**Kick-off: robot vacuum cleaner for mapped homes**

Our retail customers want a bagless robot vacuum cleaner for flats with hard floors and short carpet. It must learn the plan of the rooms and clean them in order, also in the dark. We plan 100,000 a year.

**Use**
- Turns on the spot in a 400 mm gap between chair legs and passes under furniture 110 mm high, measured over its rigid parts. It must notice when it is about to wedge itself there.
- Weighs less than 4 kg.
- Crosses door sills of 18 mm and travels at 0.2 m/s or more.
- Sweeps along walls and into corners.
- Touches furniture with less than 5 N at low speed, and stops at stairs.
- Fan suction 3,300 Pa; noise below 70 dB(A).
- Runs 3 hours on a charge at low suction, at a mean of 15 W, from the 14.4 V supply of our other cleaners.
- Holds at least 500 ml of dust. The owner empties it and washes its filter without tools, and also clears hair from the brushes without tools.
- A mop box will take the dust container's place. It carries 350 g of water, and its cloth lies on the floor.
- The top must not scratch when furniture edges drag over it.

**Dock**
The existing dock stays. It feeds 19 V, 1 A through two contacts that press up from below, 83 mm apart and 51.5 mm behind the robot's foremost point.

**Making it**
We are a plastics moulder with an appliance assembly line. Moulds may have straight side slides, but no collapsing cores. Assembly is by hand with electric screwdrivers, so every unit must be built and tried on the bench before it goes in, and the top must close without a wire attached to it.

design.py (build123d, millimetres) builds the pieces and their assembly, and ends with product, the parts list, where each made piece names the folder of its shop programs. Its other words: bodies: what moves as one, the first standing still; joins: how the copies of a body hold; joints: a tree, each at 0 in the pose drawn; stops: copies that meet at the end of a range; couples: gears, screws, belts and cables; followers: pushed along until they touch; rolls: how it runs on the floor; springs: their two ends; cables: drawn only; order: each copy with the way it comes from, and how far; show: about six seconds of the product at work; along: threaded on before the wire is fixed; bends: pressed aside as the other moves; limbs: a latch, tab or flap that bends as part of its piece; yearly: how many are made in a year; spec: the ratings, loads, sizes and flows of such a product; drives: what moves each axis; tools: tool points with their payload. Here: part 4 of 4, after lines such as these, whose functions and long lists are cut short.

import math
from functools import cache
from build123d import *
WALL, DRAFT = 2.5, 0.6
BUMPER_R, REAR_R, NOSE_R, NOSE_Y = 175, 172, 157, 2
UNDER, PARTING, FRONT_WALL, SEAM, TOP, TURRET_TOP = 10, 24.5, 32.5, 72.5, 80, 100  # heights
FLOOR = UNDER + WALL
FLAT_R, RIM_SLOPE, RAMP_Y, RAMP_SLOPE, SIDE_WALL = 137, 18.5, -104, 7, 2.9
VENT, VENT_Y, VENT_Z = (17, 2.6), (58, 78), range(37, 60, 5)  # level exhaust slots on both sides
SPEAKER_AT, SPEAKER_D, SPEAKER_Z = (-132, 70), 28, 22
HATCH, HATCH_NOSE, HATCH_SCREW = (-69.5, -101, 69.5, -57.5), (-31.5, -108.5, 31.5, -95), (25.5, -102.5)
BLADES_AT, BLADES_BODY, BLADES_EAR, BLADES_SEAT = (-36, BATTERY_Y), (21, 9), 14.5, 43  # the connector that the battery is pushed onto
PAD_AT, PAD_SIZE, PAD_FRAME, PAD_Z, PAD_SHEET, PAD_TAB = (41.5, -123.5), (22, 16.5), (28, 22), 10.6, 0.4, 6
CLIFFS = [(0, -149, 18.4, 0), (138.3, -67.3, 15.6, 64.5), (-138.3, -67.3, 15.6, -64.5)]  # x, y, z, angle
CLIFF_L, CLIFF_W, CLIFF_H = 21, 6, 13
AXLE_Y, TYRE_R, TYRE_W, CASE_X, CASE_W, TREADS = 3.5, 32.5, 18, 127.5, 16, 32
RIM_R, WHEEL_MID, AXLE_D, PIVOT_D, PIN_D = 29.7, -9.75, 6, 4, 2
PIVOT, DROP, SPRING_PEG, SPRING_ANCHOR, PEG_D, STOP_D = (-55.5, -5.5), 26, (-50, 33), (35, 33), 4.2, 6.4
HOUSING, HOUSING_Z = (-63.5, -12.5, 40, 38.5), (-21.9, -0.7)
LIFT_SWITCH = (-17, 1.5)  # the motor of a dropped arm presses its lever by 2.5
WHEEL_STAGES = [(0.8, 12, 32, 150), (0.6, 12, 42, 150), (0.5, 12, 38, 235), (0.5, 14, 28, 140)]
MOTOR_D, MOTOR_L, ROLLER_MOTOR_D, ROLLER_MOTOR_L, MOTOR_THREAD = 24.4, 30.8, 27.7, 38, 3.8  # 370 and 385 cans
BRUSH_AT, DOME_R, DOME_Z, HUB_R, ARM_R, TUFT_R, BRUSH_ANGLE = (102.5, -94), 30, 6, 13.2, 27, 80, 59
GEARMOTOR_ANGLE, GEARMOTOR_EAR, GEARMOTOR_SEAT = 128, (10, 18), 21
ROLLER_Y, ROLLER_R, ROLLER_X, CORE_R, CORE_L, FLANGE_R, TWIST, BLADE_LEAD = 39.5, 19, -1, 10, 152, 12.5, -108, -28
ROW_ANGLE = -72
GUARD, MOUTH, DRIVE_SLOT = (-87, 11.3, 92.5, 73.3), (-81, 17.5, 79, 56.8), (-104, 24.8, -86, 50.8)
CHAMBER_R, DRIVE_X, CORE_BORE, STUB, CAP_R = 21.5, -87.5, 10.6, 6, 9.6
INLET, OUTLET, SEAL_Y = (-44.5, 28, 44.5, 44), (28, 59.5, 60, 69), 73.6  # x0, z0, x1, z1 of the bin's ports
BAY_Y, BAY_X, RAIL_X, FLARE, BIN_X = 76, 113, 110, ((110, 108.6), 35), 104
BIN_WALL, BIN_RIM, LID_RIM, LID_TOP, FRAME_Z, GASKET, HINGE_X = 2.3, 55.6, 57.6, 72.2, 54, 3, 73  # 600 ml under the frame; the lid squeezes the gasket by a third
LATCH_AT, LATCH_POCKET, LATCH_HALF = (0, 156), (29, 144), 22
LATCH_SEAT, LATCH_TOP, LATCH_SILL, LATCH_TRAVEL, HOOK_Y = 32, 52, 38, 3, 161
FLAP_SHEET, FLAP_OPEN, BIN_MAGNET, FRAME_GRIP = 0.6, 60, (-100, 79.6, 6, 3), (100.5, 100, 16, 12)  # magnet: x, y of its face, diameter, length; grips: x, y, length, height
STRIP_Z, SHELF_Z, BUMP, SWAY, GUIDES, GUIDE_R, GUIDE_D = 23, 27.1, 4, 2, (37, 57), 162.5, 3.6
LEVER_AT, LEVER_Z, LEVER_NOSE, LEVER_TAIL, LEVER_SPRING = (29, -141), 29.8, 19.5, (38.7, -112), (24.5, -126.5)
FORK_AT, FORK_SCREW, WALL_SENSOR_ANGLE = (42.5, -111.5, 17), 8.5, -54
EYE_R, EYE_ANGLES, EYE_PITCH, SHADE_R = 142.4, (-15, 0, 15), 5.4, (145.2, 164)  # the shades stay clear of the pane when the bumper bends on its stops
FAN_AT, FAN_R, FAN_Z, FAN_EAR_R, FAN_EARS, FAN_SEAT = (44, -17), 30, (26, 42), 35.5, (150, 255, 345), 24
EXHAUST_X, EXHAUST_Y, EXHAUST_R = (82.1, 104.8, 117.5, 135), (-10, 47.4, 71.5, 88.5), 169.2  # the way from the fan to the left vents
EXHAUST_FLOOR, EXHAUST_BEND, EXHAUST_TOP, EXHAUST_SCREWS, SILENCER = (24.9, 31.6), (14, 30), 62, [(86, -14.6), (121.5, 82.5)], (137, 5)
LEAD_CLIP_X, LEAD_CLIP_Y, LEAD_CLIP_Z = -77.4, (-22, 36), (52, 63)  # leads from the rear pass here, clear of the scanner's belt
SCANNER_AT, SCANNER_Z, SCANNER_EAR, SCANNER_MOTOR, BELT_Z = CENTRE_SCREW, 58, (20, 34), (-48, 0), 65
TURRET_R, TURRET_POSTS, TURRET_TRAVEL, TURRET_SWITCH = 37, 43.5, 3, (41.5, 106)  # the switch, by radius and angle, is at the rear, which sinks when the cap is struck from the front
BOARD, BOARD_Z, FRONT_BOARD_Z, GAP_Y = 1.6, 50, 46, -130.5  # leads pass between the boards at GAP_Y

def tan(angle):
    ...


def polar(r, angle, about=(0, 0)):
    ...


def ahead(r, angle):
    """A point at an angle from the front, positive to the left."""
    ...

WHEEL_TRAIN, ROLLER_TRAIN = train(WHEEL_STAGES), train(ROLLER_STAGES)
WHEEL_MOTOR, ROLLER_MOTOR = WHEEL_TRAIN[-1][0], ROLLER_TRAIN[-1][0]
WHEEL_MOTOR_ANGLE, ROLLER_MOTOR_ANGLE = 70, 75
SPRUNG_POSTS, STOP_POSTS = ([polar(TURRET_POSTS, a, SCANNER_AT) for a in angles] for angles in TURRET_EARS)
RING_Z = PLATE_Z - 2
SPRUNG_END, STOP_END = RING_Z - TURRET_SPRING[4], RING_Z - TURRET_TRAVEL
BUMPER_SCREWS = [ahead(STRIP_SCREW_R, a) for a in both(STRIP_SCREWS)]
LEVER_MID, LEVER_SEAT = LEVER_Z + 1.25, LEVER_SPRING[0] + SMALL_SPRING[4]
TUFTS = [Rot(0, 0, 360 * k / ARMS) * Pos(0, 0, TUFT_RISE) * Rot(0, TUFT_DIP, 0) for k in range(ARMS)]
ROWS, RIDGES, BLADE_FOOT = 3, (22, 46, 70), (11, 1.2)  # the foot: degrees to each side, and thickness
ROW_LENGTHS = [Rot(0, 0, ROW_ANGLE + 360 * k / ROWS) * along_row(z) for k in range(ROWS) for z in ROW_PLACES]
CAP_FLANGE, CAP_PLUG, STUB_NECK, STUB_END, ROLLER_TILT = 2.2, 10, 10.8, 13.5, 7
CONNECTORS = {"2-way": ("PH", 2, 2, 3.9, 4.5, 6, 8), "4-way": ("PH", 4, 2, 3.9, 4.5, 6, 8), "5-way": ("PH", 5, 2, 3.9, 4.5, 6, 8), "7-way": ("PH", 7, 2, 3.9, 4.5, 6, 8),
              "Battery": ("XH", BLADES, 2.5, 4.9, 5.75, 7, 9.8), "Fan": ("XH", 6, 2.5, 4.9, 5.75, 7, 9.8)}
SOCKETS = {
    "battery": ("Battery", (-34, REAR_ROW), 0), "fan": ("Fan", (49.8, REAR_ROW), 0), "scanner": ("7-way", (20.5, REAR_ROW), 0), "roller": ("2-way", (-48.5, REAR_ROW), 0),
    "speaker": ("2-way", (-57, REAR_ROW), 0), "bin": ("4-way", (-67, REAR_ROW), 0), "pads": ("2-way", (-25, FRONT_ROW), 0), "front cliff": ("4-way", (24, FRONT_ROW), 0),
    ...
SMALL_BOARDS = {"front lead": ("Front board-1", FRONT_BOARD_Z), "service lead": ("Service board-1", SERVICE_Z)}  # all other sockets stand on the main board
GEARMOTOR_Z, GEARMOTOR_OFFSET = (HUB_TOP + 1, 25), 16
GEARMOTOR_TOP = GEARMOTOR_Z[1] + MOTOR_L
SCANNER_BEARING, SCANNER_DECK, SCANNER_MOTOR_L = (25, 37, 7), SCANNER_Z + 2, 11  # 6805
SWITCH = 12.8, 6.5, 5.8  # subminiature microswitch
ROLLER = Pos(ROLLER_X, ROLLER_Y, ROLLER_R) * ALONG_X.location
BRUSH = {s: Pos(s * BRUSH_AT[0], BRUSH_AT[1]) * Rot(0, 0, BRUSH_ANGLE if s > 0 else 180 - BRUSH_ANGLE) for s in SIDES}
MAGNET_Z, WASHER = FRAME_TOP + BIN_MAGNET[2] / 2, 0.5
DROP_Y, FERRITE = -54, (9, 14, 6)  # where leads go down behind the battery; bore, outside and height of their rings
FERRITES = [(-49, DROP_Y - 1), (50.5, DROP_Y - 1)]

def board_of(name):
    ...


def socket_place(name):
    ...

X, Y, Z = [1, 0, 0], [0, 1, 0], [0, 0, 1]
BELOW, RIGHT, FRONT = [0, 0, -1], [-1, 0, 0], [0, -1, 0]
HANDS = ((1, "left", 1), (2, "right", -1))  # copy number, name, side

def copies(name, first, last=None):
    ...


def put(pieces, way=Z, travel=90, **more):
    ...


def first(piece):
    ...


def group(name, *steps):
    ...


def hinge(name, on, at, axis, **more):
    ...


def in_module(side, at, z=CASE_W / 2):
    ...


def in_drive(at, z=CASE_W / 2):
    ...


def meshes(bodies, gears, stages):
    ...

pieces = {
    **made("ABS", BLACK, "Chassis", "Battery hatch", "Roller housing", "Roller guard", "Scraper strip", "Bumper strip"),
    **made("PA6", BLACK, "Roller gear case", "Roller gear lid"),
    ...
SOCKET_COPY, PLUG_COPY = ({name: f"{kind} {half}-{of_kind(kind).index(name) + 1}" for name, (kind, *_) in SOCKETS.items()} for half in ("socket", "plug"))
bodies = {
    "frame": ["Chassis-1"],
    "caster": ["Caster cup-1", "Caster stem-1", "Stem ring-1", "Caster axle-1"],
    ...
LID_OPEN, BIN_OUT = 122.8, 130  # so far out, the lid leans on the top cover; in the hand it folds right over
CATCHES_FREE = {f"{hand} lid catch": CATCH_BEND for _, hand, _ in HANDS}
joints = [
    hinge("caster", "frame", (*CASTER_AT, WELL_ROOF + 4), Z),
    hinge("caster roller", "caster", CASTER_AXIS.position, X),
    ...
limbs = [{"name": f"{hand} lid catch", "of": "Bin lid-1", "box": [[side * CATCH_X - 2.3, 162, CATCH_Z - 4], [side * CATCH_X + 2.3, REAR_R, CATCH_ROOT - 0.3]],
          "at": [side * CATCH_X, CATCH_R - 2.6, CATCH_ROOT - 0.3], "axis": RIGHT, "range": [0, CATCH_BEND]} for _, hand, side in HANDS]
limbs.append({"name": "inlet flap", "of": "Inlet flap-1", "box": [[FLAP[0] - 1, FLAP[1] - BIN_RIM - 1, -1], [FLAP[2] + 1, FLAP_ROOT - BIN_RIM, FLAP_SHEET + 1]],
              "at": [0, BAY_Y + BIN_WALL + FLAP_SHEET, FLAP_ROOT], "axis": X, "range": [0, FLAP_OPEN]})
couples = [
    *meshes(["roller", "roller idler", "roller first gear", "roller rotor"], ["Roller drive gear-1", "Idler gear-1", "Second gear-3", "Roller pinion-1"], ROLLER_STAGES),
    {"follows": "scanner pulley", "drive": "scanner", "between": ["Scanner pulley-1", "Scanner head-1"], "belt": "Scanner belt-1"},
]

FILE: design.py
drives = [
    {"joint": "roller", "by": ["Roller motor-1", "Roller motor rotor-1"], "rated": 0.06, "peak": 0.2, "speed": 6000},
    {"joint": "fan", "by": ["Fan-1", "Fan impeller-1"], "rated": 0.015, "peak": 0.03, "speed": 132000},
    {"joint": "scanner", "by": ["Scanner motor-1", "Scanner pulley-1"], "rated": 0.005, "peak": 0.015, "speed": 1800},
]
stops = [
    {"joint": "bumper", "at": 0, "between": ["Bumper strip-1", "Chassis-1"]}, {"joint": "bumper", "at": BUMP, "between": ["Bumper-1", "Chassis-1"]},
    {"joint": "turret cap", "at": 0, "between": ["Turret cap-1", "Top cover-1"]}, {"joint": "turret cap", "at": TURRET_TRAVEL, "between": ["Turret cap-1", "Washer-5"]},
    {"joint": "bin latch", "at": 0, "between": ["Washer-7", "Bin-1"]}, {"joint": "bin latch", "at": LATCH_TRAVEL, "between": ["Bin latch-1", "Bin-1"]},
    {"joint": "bin lid", "at": 0, "between": ["Bin lid-1", "Bin-1"]},
]
springs = [
    {"copy": "Latch spring-1", "from": ["bin", [*LATCH_AT, LATCH_SEAT]], "to": ["bin latch", [*LATCH_AT, LATCH_TOP - 2]]},
    *[{"copy": f"Turret spring-{k}", "from": ["frame", [*at, SPRUNG_END]], "to": ["turret cap", [*at, RING_Z]]} for k, at in enumerate(SPRUNG_POSTS, 1)],
]
joins = [
    *[[f"Charging pad-{k}", "Chassis-1", "stake"] for k in (1, 2)],
    *[[f"Cliff window-{k}", other, "glue"] for k in (1, 2, 3) for other in ("Chassis-1", f"Cliff sensor-{k}")],
    *[[f"{name}-{k}", other, "glue"] for name, other in (("Battery pad", "Battery-1"), ("Ferrite ring", "Chassis-1")) for k in (1, 2)], ["Service plug-1", "Chassis-1", "press"],
    ["Speaker-1", "Chassis-1", "glue"], ["Bin sensor-1", "Chassis-1", "glue"], ["Wall sensor-1", "Chassis-1", "glue"],
    ["Caster stem-1", "Caster cup-1", "press"], ["Caster axle-1", "Caster cup-1", "snap"],
    *[[row, "Roller core-1", "press"] for row in copies("Bristle row", len(ROW_LENGTHS))], *[[blade_copy, "Roller core-1", "overmould"] for blade_copy in copies("Roller blade", ROWS)],
    *[[gear_pin_copy, "Roller gear case-1", "press"] for gear_pin_copy in copies("Gear pin", 7, 8)],
    ["Exhaust duct-1", "Exhaust duct floor-1", "weld"], ["Silencer foam-1", "Exhaust duct-1", "glue"], ["Inlet flap-1", "Bin-1", "glue"],
    *[[shade, "Front board-1", "glue"] for shade in copies("Eye shade", len(EYE_ANGLES))], *[[f"Button-{k}", f"Key plunger-{k}", "press"] for k in (1, 2)],
    ["Roller drive cap-1", "Roller core-1", "press"], ["Roller idle cap-1", "Roller core-1", "press"],
    ["Bearing inner ring-3", "Roller idle cap-1", "press"], ["Bearing outer ring-3", "Bearing cap-1", "press"], ["Roller pinion-1", "Roller motor rotor-1", "press"],
    *[[f"Guard wire-{k}", "Roller guard-1", "glue"] for k in (1, 2)], ["Roller guard-1", "Chassis-1", "snap"],
    ["Inlet seal-1", "Roller housing-1", "glue"], ["Outlet seal-1", "Fan duct-1", "glue"], ["Fan seal-1", "Fan-1", "glue"], ["Exhaust foam-1", "Fan-1", "glue"], ["Fan duct lid-1", "Fan duct-1", "weld"],
    ["Scanner bearing inner ring-1", "Scanner base-1", "press"], ["Scanner bearing outer ring-1", "Scanner head-1", "press"],
    ["Microswitch-3", "Scanner base-1", "glue"],
    *[[f"Key switch-{k}", "Main board-1", "solder"] for k in (1, 2)],
    *[[SOCKET_COPY[name], board_of(name)[0], "solder"] for name in SOCKETS], *[[PLUG_COPY[name], SOCKET_COPY[name], "press"] for name in SOCKETS],
    ["Bumper window-1", "Bumper-1", "glue"],
    *[[f"{name} tape-1", other, "glue"] for name in ("Outer", "Inner") for other in ("Top cover-1", "Glass-1")],
    *[[f"Hinge pin-{k}", "Bin-1", "press"] for k in (1, 2)], ["Bin magnet-1", "Filter frame-1", "glue"], ["Mesh-1", "Filter frame-1", "glue"],
    ["Lid gasket-1", "Filter frame-1", "glue"], ["HEPA filter-1", "Filter frame-1", "press"],  # by its foam edge, so that it pulls out for washing
]
followers, bends, benches = [], [["Microswitch lever-3", "Turret cap-1"]], []
for k, hand, side in HANDS:
    arm, wheel, brush, lever = (f"{hand} {name}" for name in ("arm", "wheel", "side brush", "bumper lever"))
    case, lid, housing, lever_piece = (f"{hand.title()} {name}-1" for name in ("gear case", "gear case lid", "wheel housing", "bumper lever"))
    shafts = [wheel, *(f"{hand} {name}" for name in ("third gear", "second gear", "first gear", "rotor"))]
    gears = [f"{name}-{k}" for name in ("Output gear", "Third gear", "Second gear", "First gear", "Motor pinion")]
    pins, lid_screws, motor_bolts, tufts = copies("Gear pin", 3 * k - 2, 3 * k), copies("Case screw", 3 * k - 2, 3 * k), copies("Motor screw", 2 * k - 1, 2 * k), copies("Side brush tuft", 3 * k - 2, 3 * k)
    outboard, inboard = [side, 0, 0], [-side, 0, 0]
    bodies[arm] = [case, lid, *pins, *lid_screws, *motor_bolts, *(f"{name}-{k}" for name in ("Wheel motor", "Bearing outer ring", "Axle bush", "Pivot pin", "Pivot clip"))]
    bodies.update({shaft: [gear] for shaft, gear in zip(shafts, gears)})
    bodies[wheel] += [f"{name}-{k}" for name in ("Wheel axle", "Wheel hub", "Tyre", "Bearing inner ring")]
    bodies[shafts[-1]].append(f"Wheel motor rotor-{k}")
    bodies[brush] = [f"Side gearmotor shaft-{k}", f"Side brush hub-{k}", f"Side brush arms-{k}", *tufts]
    bodies[lever] = [lever_piece]
    joints += [
        hinge(arm, "frame", in_module(side, PIVOT, WHEEL_MID), X, range=[-DROP, 0], lifted=True),
        *[hinge(shaft, arm, in_module(side, centre), X) for shaft, (centre, _) in zip(shafts, WHEEL_TRAIN)],
        hinge(brush, "frame", (side * BRUSH_AT[0], BRUSH_AT[1], GEARMOTOR_Z[0]), Z),
        hinge(lever, "frame", (side * LEVER_AT[0], LEVER_AT[1], LEVER_MID), [0, 0, side], range=[0, 12]),
    ]
    couples += meshes(shafts, gears, WHEEL_STAGES)
    drives += [{"joint": wheel, "by": [f"Wheel motor-{k}", f"Wheel motor rotor-{k}"], "rated": 0.15, "peak": 0.5, "speed": 480},
               {"joint": brush, "by": [f"Side gearmotor-{k}", f"Side gearmotor shaft-{k}"], "rated": 0.03, "peak": 0.1, "speed": 1800}]
    stops += [{"joint": arm, "at": at, "between": [case, housing]} for at in (-DROP, 0)]
    followers.append({"joint": lever, "between": [lever_piece, "Bumper-1"], "toward": -1})
    bends.append([f"Microswitch lever-{k}", f"Wheel motor-{k}"])
    springs += [{"copy": f"Wheel spring-{k}", "from": [arm, in_module(side, (SPRING_PEG[0] + PEG_D / 2, SPRING_PEG[1]))], "to": ["frame", in_module(side, (SPRING_ANCHOR[0] - PEG_D / 2, SPRING_ANCHOR[1]))]},
                {"copy": f"Bumper spring-{k}", "from": ["frame", [side * LEVER_SPRING[0], LEVER_SPRING[1], LEVER_MID]], "to": [lever, [side * LEVER_SEAT, LEVER_SPRING[1], LEVER_MID]]}]
    joins += [[f"{a}-{k}", b, how] for a, b, how in (
        ("Motor pinion", f"Wheel motor rotor-{k}", "press"), ("Output gear", f"Wheel axle-{k}", "press"), ("Wheel hub", f"Wheel axle-{k}", "press"), ("Tyre", f"Wheel hub-{k}", "overmould"),
        ("Bearing outer ring", case, "press"), ("Bearing inner ring", f"Wheel axle-{k}", "press"), ("Pivot pin", case, "press"), ("Axle bush", lid, "press"), ("Microswitch", housing, "glue"),
        ("Side brush hub", f"Side gearmotor shaft-{k}", "snap"), ("Side brush arms", f"Side brush hub-{k}", "overmould"))]
    joins += [[f"Side brush arms-{k}", tuft_copy, "overmould"] for tuft_copy in tufts] + [[gear_pin_copy, case, "press"] for gear_pin_copy in pins]
    benches += [
        group(f"{hand} lid", first(lid), put(f"Axle bush-{k}", inboard, 10)),
        group(f"{hand} wheel", first(f"Wheel hub-{k}"), put(f"Tyre-{k}", outboard, 30)),
        group(f"{hand} brush", first(f"Side brush hub-{k}"), put(f"Side brush arms-{k}", Z, 20),
              *[put(tuft_copy, list((BRUSH[side] * at).x_axis.direction), 12) for tuft_copy, at in zip(tufts, TUFTS)]),
        group(f"{hand} module", first(case), put([f"Wheel motor-{k}", f"Wheel motor rotor-{k}"], inboard, 20), put(motor_bolts, outboard, 25), put(gears[4], outboard, 20),
              put([f"Bearing inner ring-{k}", f"Bearing outer ring-{k}"], inboard, 50), put(f"Wheel axle-{k}", outboard, 40), put(pins, outboard, 20),
              *[put(gears[n], outboard, 20) for n in (1, 3, 2, 0)], put(f"@{hand} lid", outboard, 10), put(lid_screws, outboard, 15), put(f"@{hand} wheel", inboard, 45),
              put(f"Pivot pin-{k}", outboard, 45), put(housing, inboard, 55), put(f"Pivot clip-{k}", Y, 10),
              put([f"Microswitch-{k}", f"Microswitch lever-{k}"], inboard, 20), put(f"Wheel spring-{k}", outboard, 20)),
    ]

order = [
    *benches,
    group("caster", first("Caster cup-1"), put("Caster stem-1", Z, 15), {"put": ["Stem ring-1"], "in_place": "opened"}, put("@caster roller", BELOW, 25)),
    *[group(f"cliff {k}", first(f"Cliff window-{k}"), put(f"Cliff sensor-{k}", Z, 15)) for k in (1, 2, 3)],
    group("roller", first("Roller core-1"), *[put(f"Roller blade-{k + 1}", [0, *polar(1, ROW_ANGLE + BLADE_LEAD + 360 * k / ROWS)], 30) for k in range(ROWS)],
          *[put(f"Bristle row-{k}", list((ROLLER * at).x_axis.direction), 15) for k, at in enumerate(ROW_LENGTHS, 1)],
          put("Roller drive cap-1", RIGHT, 15), put("Roller idle cap-1", X, 15), put(["Bearing inner ring-3", "Bearing outer ring-3"], X, 10), put("Bearing cap-1", X, 10)),
    group("roller drive", first("Roller gear case-1"), put(["Roller motor-1", "Roller motor rotor-1"], X, 20), put(copies("Roller motor screw", 2), RIGHT, 25), put("Roller pinion-1", RIGHT, 20),
          put(copies("Gear pin", 7, 8), RIGHT, 20), *[put(name, RIGHT, 20) for name in ("Second gear-3", "Idler gear-1", "Roller drive gear-1", "Roller gear lid-1", copies("Case screw", 7, 9))]),
    group("roller unit", first("Roller housing-1"), put("@roller drive", RIGHT, 55), put(copies("Roller drive screw", 2), RIGHT, 25), put("Inlet seal-1", Y, 10)),
    group("guard", first("Roller guard-1"), put(copies("Guard wire", 2), Z, 20), put("Scraper-1", BELOW, 15), put("Scraper strip-1", BELOW, 15), put(copies("Scraper screw", 4), BELOW, 15)),
    group("fan", {"put": ["Fan-1", "Fan impeller-1"]}, put(copies("Fan mount", 3), Z, 25), put("Fan seal-1", Z, 10), put("Exhaust foam-1", X, 10)),
    group("exhaust", first("Exhaust duct-1"), put("Silencer foam-1", BELOW, 35), put("Exhaust duct floor-1", BELOW, 20)),
    group("duct", first("Fan duct-1"), put("Fan duct lid-1", Z, 25), put("Outlet seal-1", Y, 10)),
    group("scanner", first("Scanner base-1"), put(["Scanner motor-1", "Scanner pulley-1"], BELOW, 20), put(copies("Motor screw", 5, 6), Z, 15),
          put(["Scanner bearing inner ring-1", "Scanner bearing outer ring-1"], Z, 15), put("Scanner head-1", Z, 15), put(["Microswitch-3", "Microswitch lever-3"], Z, 40),
          {"put": ["Scanner belt-1"], "in_place": "wound"}),  # the belt is stretched over its pulleys
    group("main board", first("Main board-1"), *[put([f"Key switch-{k}", f"Key plunger-{k}"], Z, 10) for k in (1, 2)], put([SOCKET_COPY[name] for name in SOCKETS if name not in SMALL_BOARDS], Z, 15)),
    *[group(name, first(board), put(SOCKET_COPY[name], Z, 10)) for name, (board, _) in SMALL_BOARDS.items()],
    group("battery", first("Battery-1"), put(copies("Battery pad", 2), Z, 10)),
    group("top", first("Top cover-1"), put("Turret cap-1", BELOW, 75), put(copies("Turret spring", 2), BELOW, 50), put(copies("Washer", 3, 6), BELOW, 50), put(copies("Turret screw", 4), BELOW, 50)),
    group("bumper", first("Bumper-1"), put("Bumper window-1", Y, 60)),
    group("filters", first("Filter frame-1"), *[put(name, Z, 15) for name in ("Mesh-1", "Lid gasket-1", "Bin magnet-1", "Sponge-1", "HEPA filter-1")]),
    group("bin", first("Bin-1"), {"put": ["Inlet flap-1"], "path": [[0, 3, 0], [0, 0, 40]]}, put("Latch spring-1", Z, 30), put("Bin latch-1", Z, 35), put("Washer-7", BELOW, 25), put("Latch screw-1", BELOW, 35), put("@filters", Z, 30), {"put": ["Bin lid-1"], "path": [[0, -0.8, 0], [0, 0, 35]]},
          put("Hinge pin-1", X, 20), put("Hinge pin-2", RIGHT, 20)),
    first("Chassis-1"),
    put(copies("Charging pad", 2), BELOW, 15), *[put(f"@cliff {k}") for k in (1, 2, 3)], put("Speaker-1"),
    put(copies("Bumper fork", 2)), put(copies("Fork screw", 2)), put(["Left bumper lever-1", "Right bumper lever-1"]), put(copies("Washer", 2)), put(copies("Lever screw", 2)), put(copies("Bumper spring", 2)),
    put("@roller unit"), put(copies("Roller housing screw", 3)), put("@left module"), put("@right module"), put(copies("Module screw", 6)),
    *[put([f"Side gearmotor-{k}", f"Side gearmotor shaft-{k}"]) for k in (1, 2)], put(copies("Gearmotor screw", 4)), put("Wall sensor-1"),
    put("@exhaust"), put(copies("Exhaust screw", 2)), put("@fan"), put(copies("Fan screw", 3)), put("@duct"), put(copies("Duct screw", 2)),
    put("Scanner bracket-1"), put(copies("Bracket screw", 2)), put("Bracket screw-3", BELOW, 25), put("@scanner"), put(copies("Scanner screw", 4)),
    put("@service lead"), put(copies("Service board screw", 2)), put("Service plug-1", Y, 20), put("Bin sensor-1"), put(copies("Ferrite ring", 2)),
    put("Battery connector-1"), put(copies("Connector screw", 2)),
    put("@front lead"), put(copies("Front board screw", 2)), put(copies("Eye shade", len(EYE_ANGLES))), put("@main board"), put(copies("Board screw", 4)), put(list(PLUG_COPY.values())), put(copies("Button", 2)),
    put("@bin", Y, BIN_OUT),
    put("@top"), put(copies("Cover screw", 8), BELOW, 75),
    put("@bumper", FRONT, 190), put("Bumper strip-1", BELOW, 30), put(copies("Strip screw", len(BUMPER_SCREWS)), BELOW, 30),
    put(["Outer tape-1", "Inner tape-1"], Z, 30), put("Glass-1", Z, 30),
    put("@battery", BELOW, 40),
    {"put": ["Battery hatch-1"], "turn": {"at": [0, HATCH[3], FLOOR], "axis": X, "angle": 25}, "path": [[0, -3.6, -1.7], [0, 0, -30]]}, put(copies("Hatch screw", 2), BELOW, 20),
    {"put": ["@roller"], "turn": {"at": [DRIVE_X + 2.1, ROLLER_Y, ROLLER_R], "axis": Y, "angle": ROLLER_TILT}, "path": [[8.5, 0, -8.5 * tan(ROLLER_TILT)], [0, 0, -40]]},
    {"put": ["@guard"], "turn": {"at": [0, GUARD[1], FLOOR], "axis": X, "angle": -25}, "path": [[0, 3.6, -1.7], [0, 0, -30]]},
    put("@caster", BELOW, 50), put("@left brush", BELOW, 20), put("@right brush", BELOW, 20),
]
order.insert(0, group("caster roller", first("Caster roller-1"), put("Caster axle-1", X, 35)))


def pin(name, way=None):
    """Where a wire leaves a plug, or its middle."""
    kind, at, angle = SOCKETS[name]
    _, ways, pitch, *_, height = CONNECTORS[kind]
    return (*polar(pitch * (way - (ways + 1) / 2) if way else 0, angle, at), socket_place(name).position.Z + height)


def over(point, z):
    return (*point[:2], z)


def lead(d, colour, *corners, ends_on="frame"):
    """A lead along straight runs, bent at each corner to 3.5 times its diameter."""
    points = [Vector(corner) for corner in corners]
    ways = [(b - a).normalized() for a, b in zip(points, points[1:])]
    bends = [(at + way * (s * 3.5 * d * tan(before.get_angle(after) / 2)), way) for at, before, after in zip(points[1:], ways, ways[1:]) for s, way in ((-1, before), (1, after))]
    through = [["frame", [round(v, 2) for v in at], [round(v, 3) for v in way]] for at, way in ((points[0], ways[0]), *bends, (points[-1], ways[-1]))]
    for point in through[-3:]:
        point[0] = ends_on
    return {"d": d, "finish": f"{colour} plastic", "through": through}


def from_plug(name, way, d, colour, z, *corners, **more):
    """A lead that rises from a plug to z and goes on from there; corners without a height stay at z."""
    return lead(d, colour, pin(name, way), over(pin(name, way), z), *[corner if len(corner) == 3 else (*corner, z) for corner in corners], **more)


# Rails: battery, 14.4 V, 7.9 A at the sum of all peaks, through three blades and three 3 A pins a pole and an 8 A fuse. It feeds the drives' rail through a main switch (Si7617DN),
#   which is open whenever the controller is off or in reset. 5 V, 1.2 A from a step-down converter on battery or dock; 3.3 V, 0.8 A from a second one on the 5 V.
#   The start key or the dock turns the 5 V on, and the controller holds it on until the key is held for 3 s, the cells are low or its watchdog bites; off, the pack gives under 0.2 mA.
#   Dock, 19 V, 1 A from the pads: a CN3704 charges at 0.83 A to 16.8 V by itself, also a pack that has cut off. At any key the controller opens the main switch; there is no other stop button.
# Load                    driver or input on the main board                 plug
# wheel motors, 2         DRV8870 bridge, 14.4 V, limited to 0.6 A          left and right wheel
# encoders, lift switches controller timers and inputs, 3.3 V               left and right wheel
# side brush motors, 2    AO3400A, shunt, polyfuse, 14.4 V, 0.5 A peak      left and right brush
# roller motor            AO3400A, shunt, polyfuse, 14.4 V, 2 A peak        roller
# fan                     its own driver, 14.4 V, 3.2 A; PWM and speed      fan, with two pins for each pole
# scanner and its motor   mapping computer; switched 5 V, 0.3 A             scanner, which also carries the turret switch
# cliff sensors, 3        analogue inputs and strobe, 3.3 V                 front, left and right cliff
# bumper forks, 2         inputs, 3.3 V                                     left and right fork
# wall and bin sensors    I2C and an input, 3.3 V                           wall, bin
# eyes, dock receiver     analogue inputs and strobe, 3.3 V                 front board
# service port, reset key serial port and reset line, 3.3 V                 service board
# speaker                 PAM8302A, 5 V, 1 W                                speaker
PAD_END = PAD_AT[0] + 9, PAD_AT[1], PAD_Z + WALL + PAD_SHEET


def clipped(side, z):
    """The way of a lead from the rear through both clips."""
    return [(LEAD_CLIP_X + 0.8 * side, y, z) for y in (LEAD_CLIP_Y[0] - 14, LEAD_CLIP_Y[1] + 8)]


cables = [
    from_plug("pads", 1, 1.3, "red", 65, (-34, GAP_Y), (-34, GAP_Y, 41), (-PAD_END[0], PAD_END[1], 41), (-PAD_END[0], *PAD_END[1:])),
    from_plug("pads", 2, 1.3, "black", 65, (-16, GAP_Y), (-16, GAP_Y, 41), (40, GAP_Y, 41), over(PAD_END, 41), PAD_END),
    *[from_plug("front board", way, d, colour, z, pin("front lead", way)[:2], pin("front lead", way)) for way, d, colour, z in ((1, 1, "red", 70), (4, 1.8, "grey", 69.5), (7, 1, "black", 70))],
    *[from_plug("service board", way, 1, colour, 68, *clipped(1, z), over(pin("service lead", way), 52), pin("service lead", way)) for way, colour, z in ((1, "red", 53), (3, "grey", 54.2), (5, "black", 55.4))],
    from_plug("front cliff", None, 1.6, "yellow", 66, (0, GAP_Y), (0, GAP_Y, 41.5), over(CLIFFS[0], 41.5), over(CLIFFS[0], CLIFFS[0][2] + CLIFF_H)),
    *[from_plug("scanner", way, 1.3, colour, 67, (x + 5, -59), (x + 5, -59, 55.5), (x, SCANNER_AT[1] - 26, 55.5)) for way, colour, x in ((1.5, "red", 1), (4, "blue", 3), (6.5, "black", 5))],
    from_plug("bin", None, 1.6, "yellow", 68.5, *clipped(-1, MAGNET_Z), (BIN_MAGNET[0], 60, MAGNET_Z), (BIN_MAGNET[0], BAY_Y - SIDE_WALL - 2.35, MAGNET_Z)),
    from_plug("wall", None, 1.6, "blue", 66, (-75, -115), (-100, -108, 56), (*ahead(141, WALL_SENSOR_ANGLE), 50), (*ahead(150, WALL_SENSOR_ANGLE), 50)),
]
for way, colour in enumerate(("black", "black", "black", "yellow", "red", "red", "red"), 1):
    x = BLADES_AT[0] + 1.7 * (way - 4)
    cables.append(from_plug("battery", way, 1.6, colour, 68, (x, DROP_Y), (x, DROP_Y, BLADES_SEAT - 1), (x, BLADES_AT[1] + BLADES_BODY[1] / 2, BLADES_SEAT - 1)))
for k, (way, colour) in enumerate(((1.5, "blue"), (3, "red"), (4, "red"), (5, "black"), (6, "black"))):
    x = FERRITES[1][0] + 1.7 * (k - 2)
    cables.append(from_plug("fan", way, 1.6, colour, 68, (x, DROP_Y), (x, DROP_Y, FAN_Z[0] - 9.8), (x, FAN_AT[1] - math.sqrt(20 ** 2 - (x - FAN_AT[0]) ** 2), FAN_Z[0] - 9.8)))
for way, colour, s in ((1, "red", 1), (2, "black", -1)):
    x, (_, y, z) = pin("roller", way)[0], in_drive(polar(s * (ROLLER_MOTOR_D / 2 - 4), ROLLER_MOTOR_ANGLE, ROLLER_MOTOR))
    cables.append(from_plug("roller", way, 1.3, colour, 65, (x, DROP_Y), (x, DROP_Y, 28 + 2 * s), (-41, -14, 28 + 2 * s), (-41, y, z), (DRIVE_X + ROLLER_MOTOR_L + 1.4, y, z)))
    tag = SPEAKER_AT[0] + 12, SPEAKER_AT[1] - 5 - 1.5 * s
    cables.append(from_plug("speaker", way, 1, colour, 65.5, *clipped(-1, 55.4 + 0.6 * s), (*tag, 56), (*tag, SPEAKER_Z + 5)))
    tag = SCANNER_AT[0] + SCANNER_MOTOR[0], SCANNER_AT[1] + s * (MOTOR_D / 2 - 4), SCANNER_Z - SCANNER_MOTOR_L
    cables.append(lead(1, colour, (-6, SCANNER_AT[1] - 23 + s, 56), (-31, tag[1] - 4, 55), (-31, tag[1] - 4, 42), over(tag, 42), tag))
for _, hand, side in HANDS:
    at = lambda x, *rest: (side * x, *rest)
    _, y, z = in_module(side, polar(8.5, WHEEL_MOTOR_ANGLE, WHEEL_MOTOR))
    x_switch, y_switch, z_switch = CASE_X + HOUSING_Z[0] - SWITCH[2] / 2, AXLE_Y + LIFT_SWITCH[0] - 1.5, TYRE_R + LIFT_SWITCH[1] + SWITCH[0] / 2
    fork, cliff = at(FORK_AT[0], FORK_AT[1] + 4.5, FORK_AT[2] + 9.4), at(*CLIFFS[1][:2], CLIFFS[1][2] + CLIFF_H)
    cables += [
        *[from_plug(f"{hand} wheel", way, d, colour, 66.5, at(x, -68), at(x - 2, y - dy, z + 0.36 * dy), at(CASE_X - MOTOR_L - 6.4, y - dy, z + 0.36 * dy), ends_on=f"{hand} arm")
          for way, d, colour, x, dy in ((1, 1.3, "red", 86.6, 3.4), (2, 1.3, "black", 85, 1.4), (4, 1.6, "grey", 83.2, -2))],
        *[from_plug(f"{hand} wheel", way, 1, colour, 70.5, at(86 + s, -50), at(x_switch + 1.5 * s, y_switch), at(x_switch + 1.5 * s, y_switch, z_switch)) for way, colour, s in ((6, "black", 1), (7, "orange", -1))],
        from_plug(f"{hand} cliff", None, 1.6, "yellow", 66, at(100, -98), at(124, -74), at(124, -74, 35), over(cliff, 35), cliff),
        from_plug(f"{hand} fork", None, 1.6, "white", 66, at(52, -129), at(52, -129, 45), over(fork, 45), fork),
    ]
    for way, colour, s in ((1, "red", side), (2, "black", -side)):
        tag = at(*polar(8 * s, GEARMOTOR_ANGLE + 90, polar(GEARMOTOR_OFFSET, GEARMOTOR_ANGLE, BRUSH_AT)))
        cables.append(from_plug(f"{hand} brush", way, 1.3, colour, 68 + 1.5 * way, tag, (*tag, GEARMOTOR_TOP + 2)))

product = {
    "name": "Evolveo RoboTrex L6 robot vacuum cleaner",
    "yearly": 100000,
    "pieces": pieces, "bodies": bodies, "joins": joins, "joints": joints, "couples": couples, "followers": followers, "stops": stops, "springs": springs, "bends": bends, "limbs": limbs,
    "drives": drives, "cables": cables, "order": order,
    "rolls": {"along": FRONT, "wheels": [["left wheel", "Tyre-1"], ["right wheel", "Tyre-2"], ["caster roller", "Caster roller-1"]]},
    "tools": [{"on": "Bin-1", "at": [0, 110, UNDER + BIN_WALL], "payload_kg": 0.35}],  # the water of the mop box, which goes in the bin's place and rests on its cloth
    "show": [
        {"move": {"roll": 400, "left side brush": -1440, "right side brush": 1440, "roller": 2160, "scanner": 1440, "fan": -3600}, "seconds": 3.5, "steady": True},
        {"move": {"bumper": BUMP}, "seconds": 0.3}, {"move": {"bumper": 0, "roll": 330, "caster": 180, "scanner": 1800}, "seconds": 0.8},
        {"move": {"bin latch": LATCH_TRAVEL}, "seconds": 0.3}, {"move": {"bin": BIN_OUT}, "seconds": 0.9},
        {"move": CATCHES_FREE, "seconds": 0.1}, {"move": {"bin lid": 70}, "seconds": 0.7},
    ],
    "spec": {"size": [2 * BUMPER_R, REAR_R + BUMPER_R, TURRET_TOP], "grams": 3350, "volts": 14.4, "watts": 15, "run_hours": 3,  # the mean at low suction; at full suction it takes 65 W
             "flows": [{"of": "air", "bar": 0.033, "in": [0, SEAL_Y - 8, sum(INLET[1::2]) / 2], "out": [SILENCER[0] - 6, sum(EXHAUST_Y[1:3]) / 2, sum(VENT_Z) / len(VENT_Z)], "open": {"inlet flap": FLAP_OPEN}, "bore": 8}]},
}
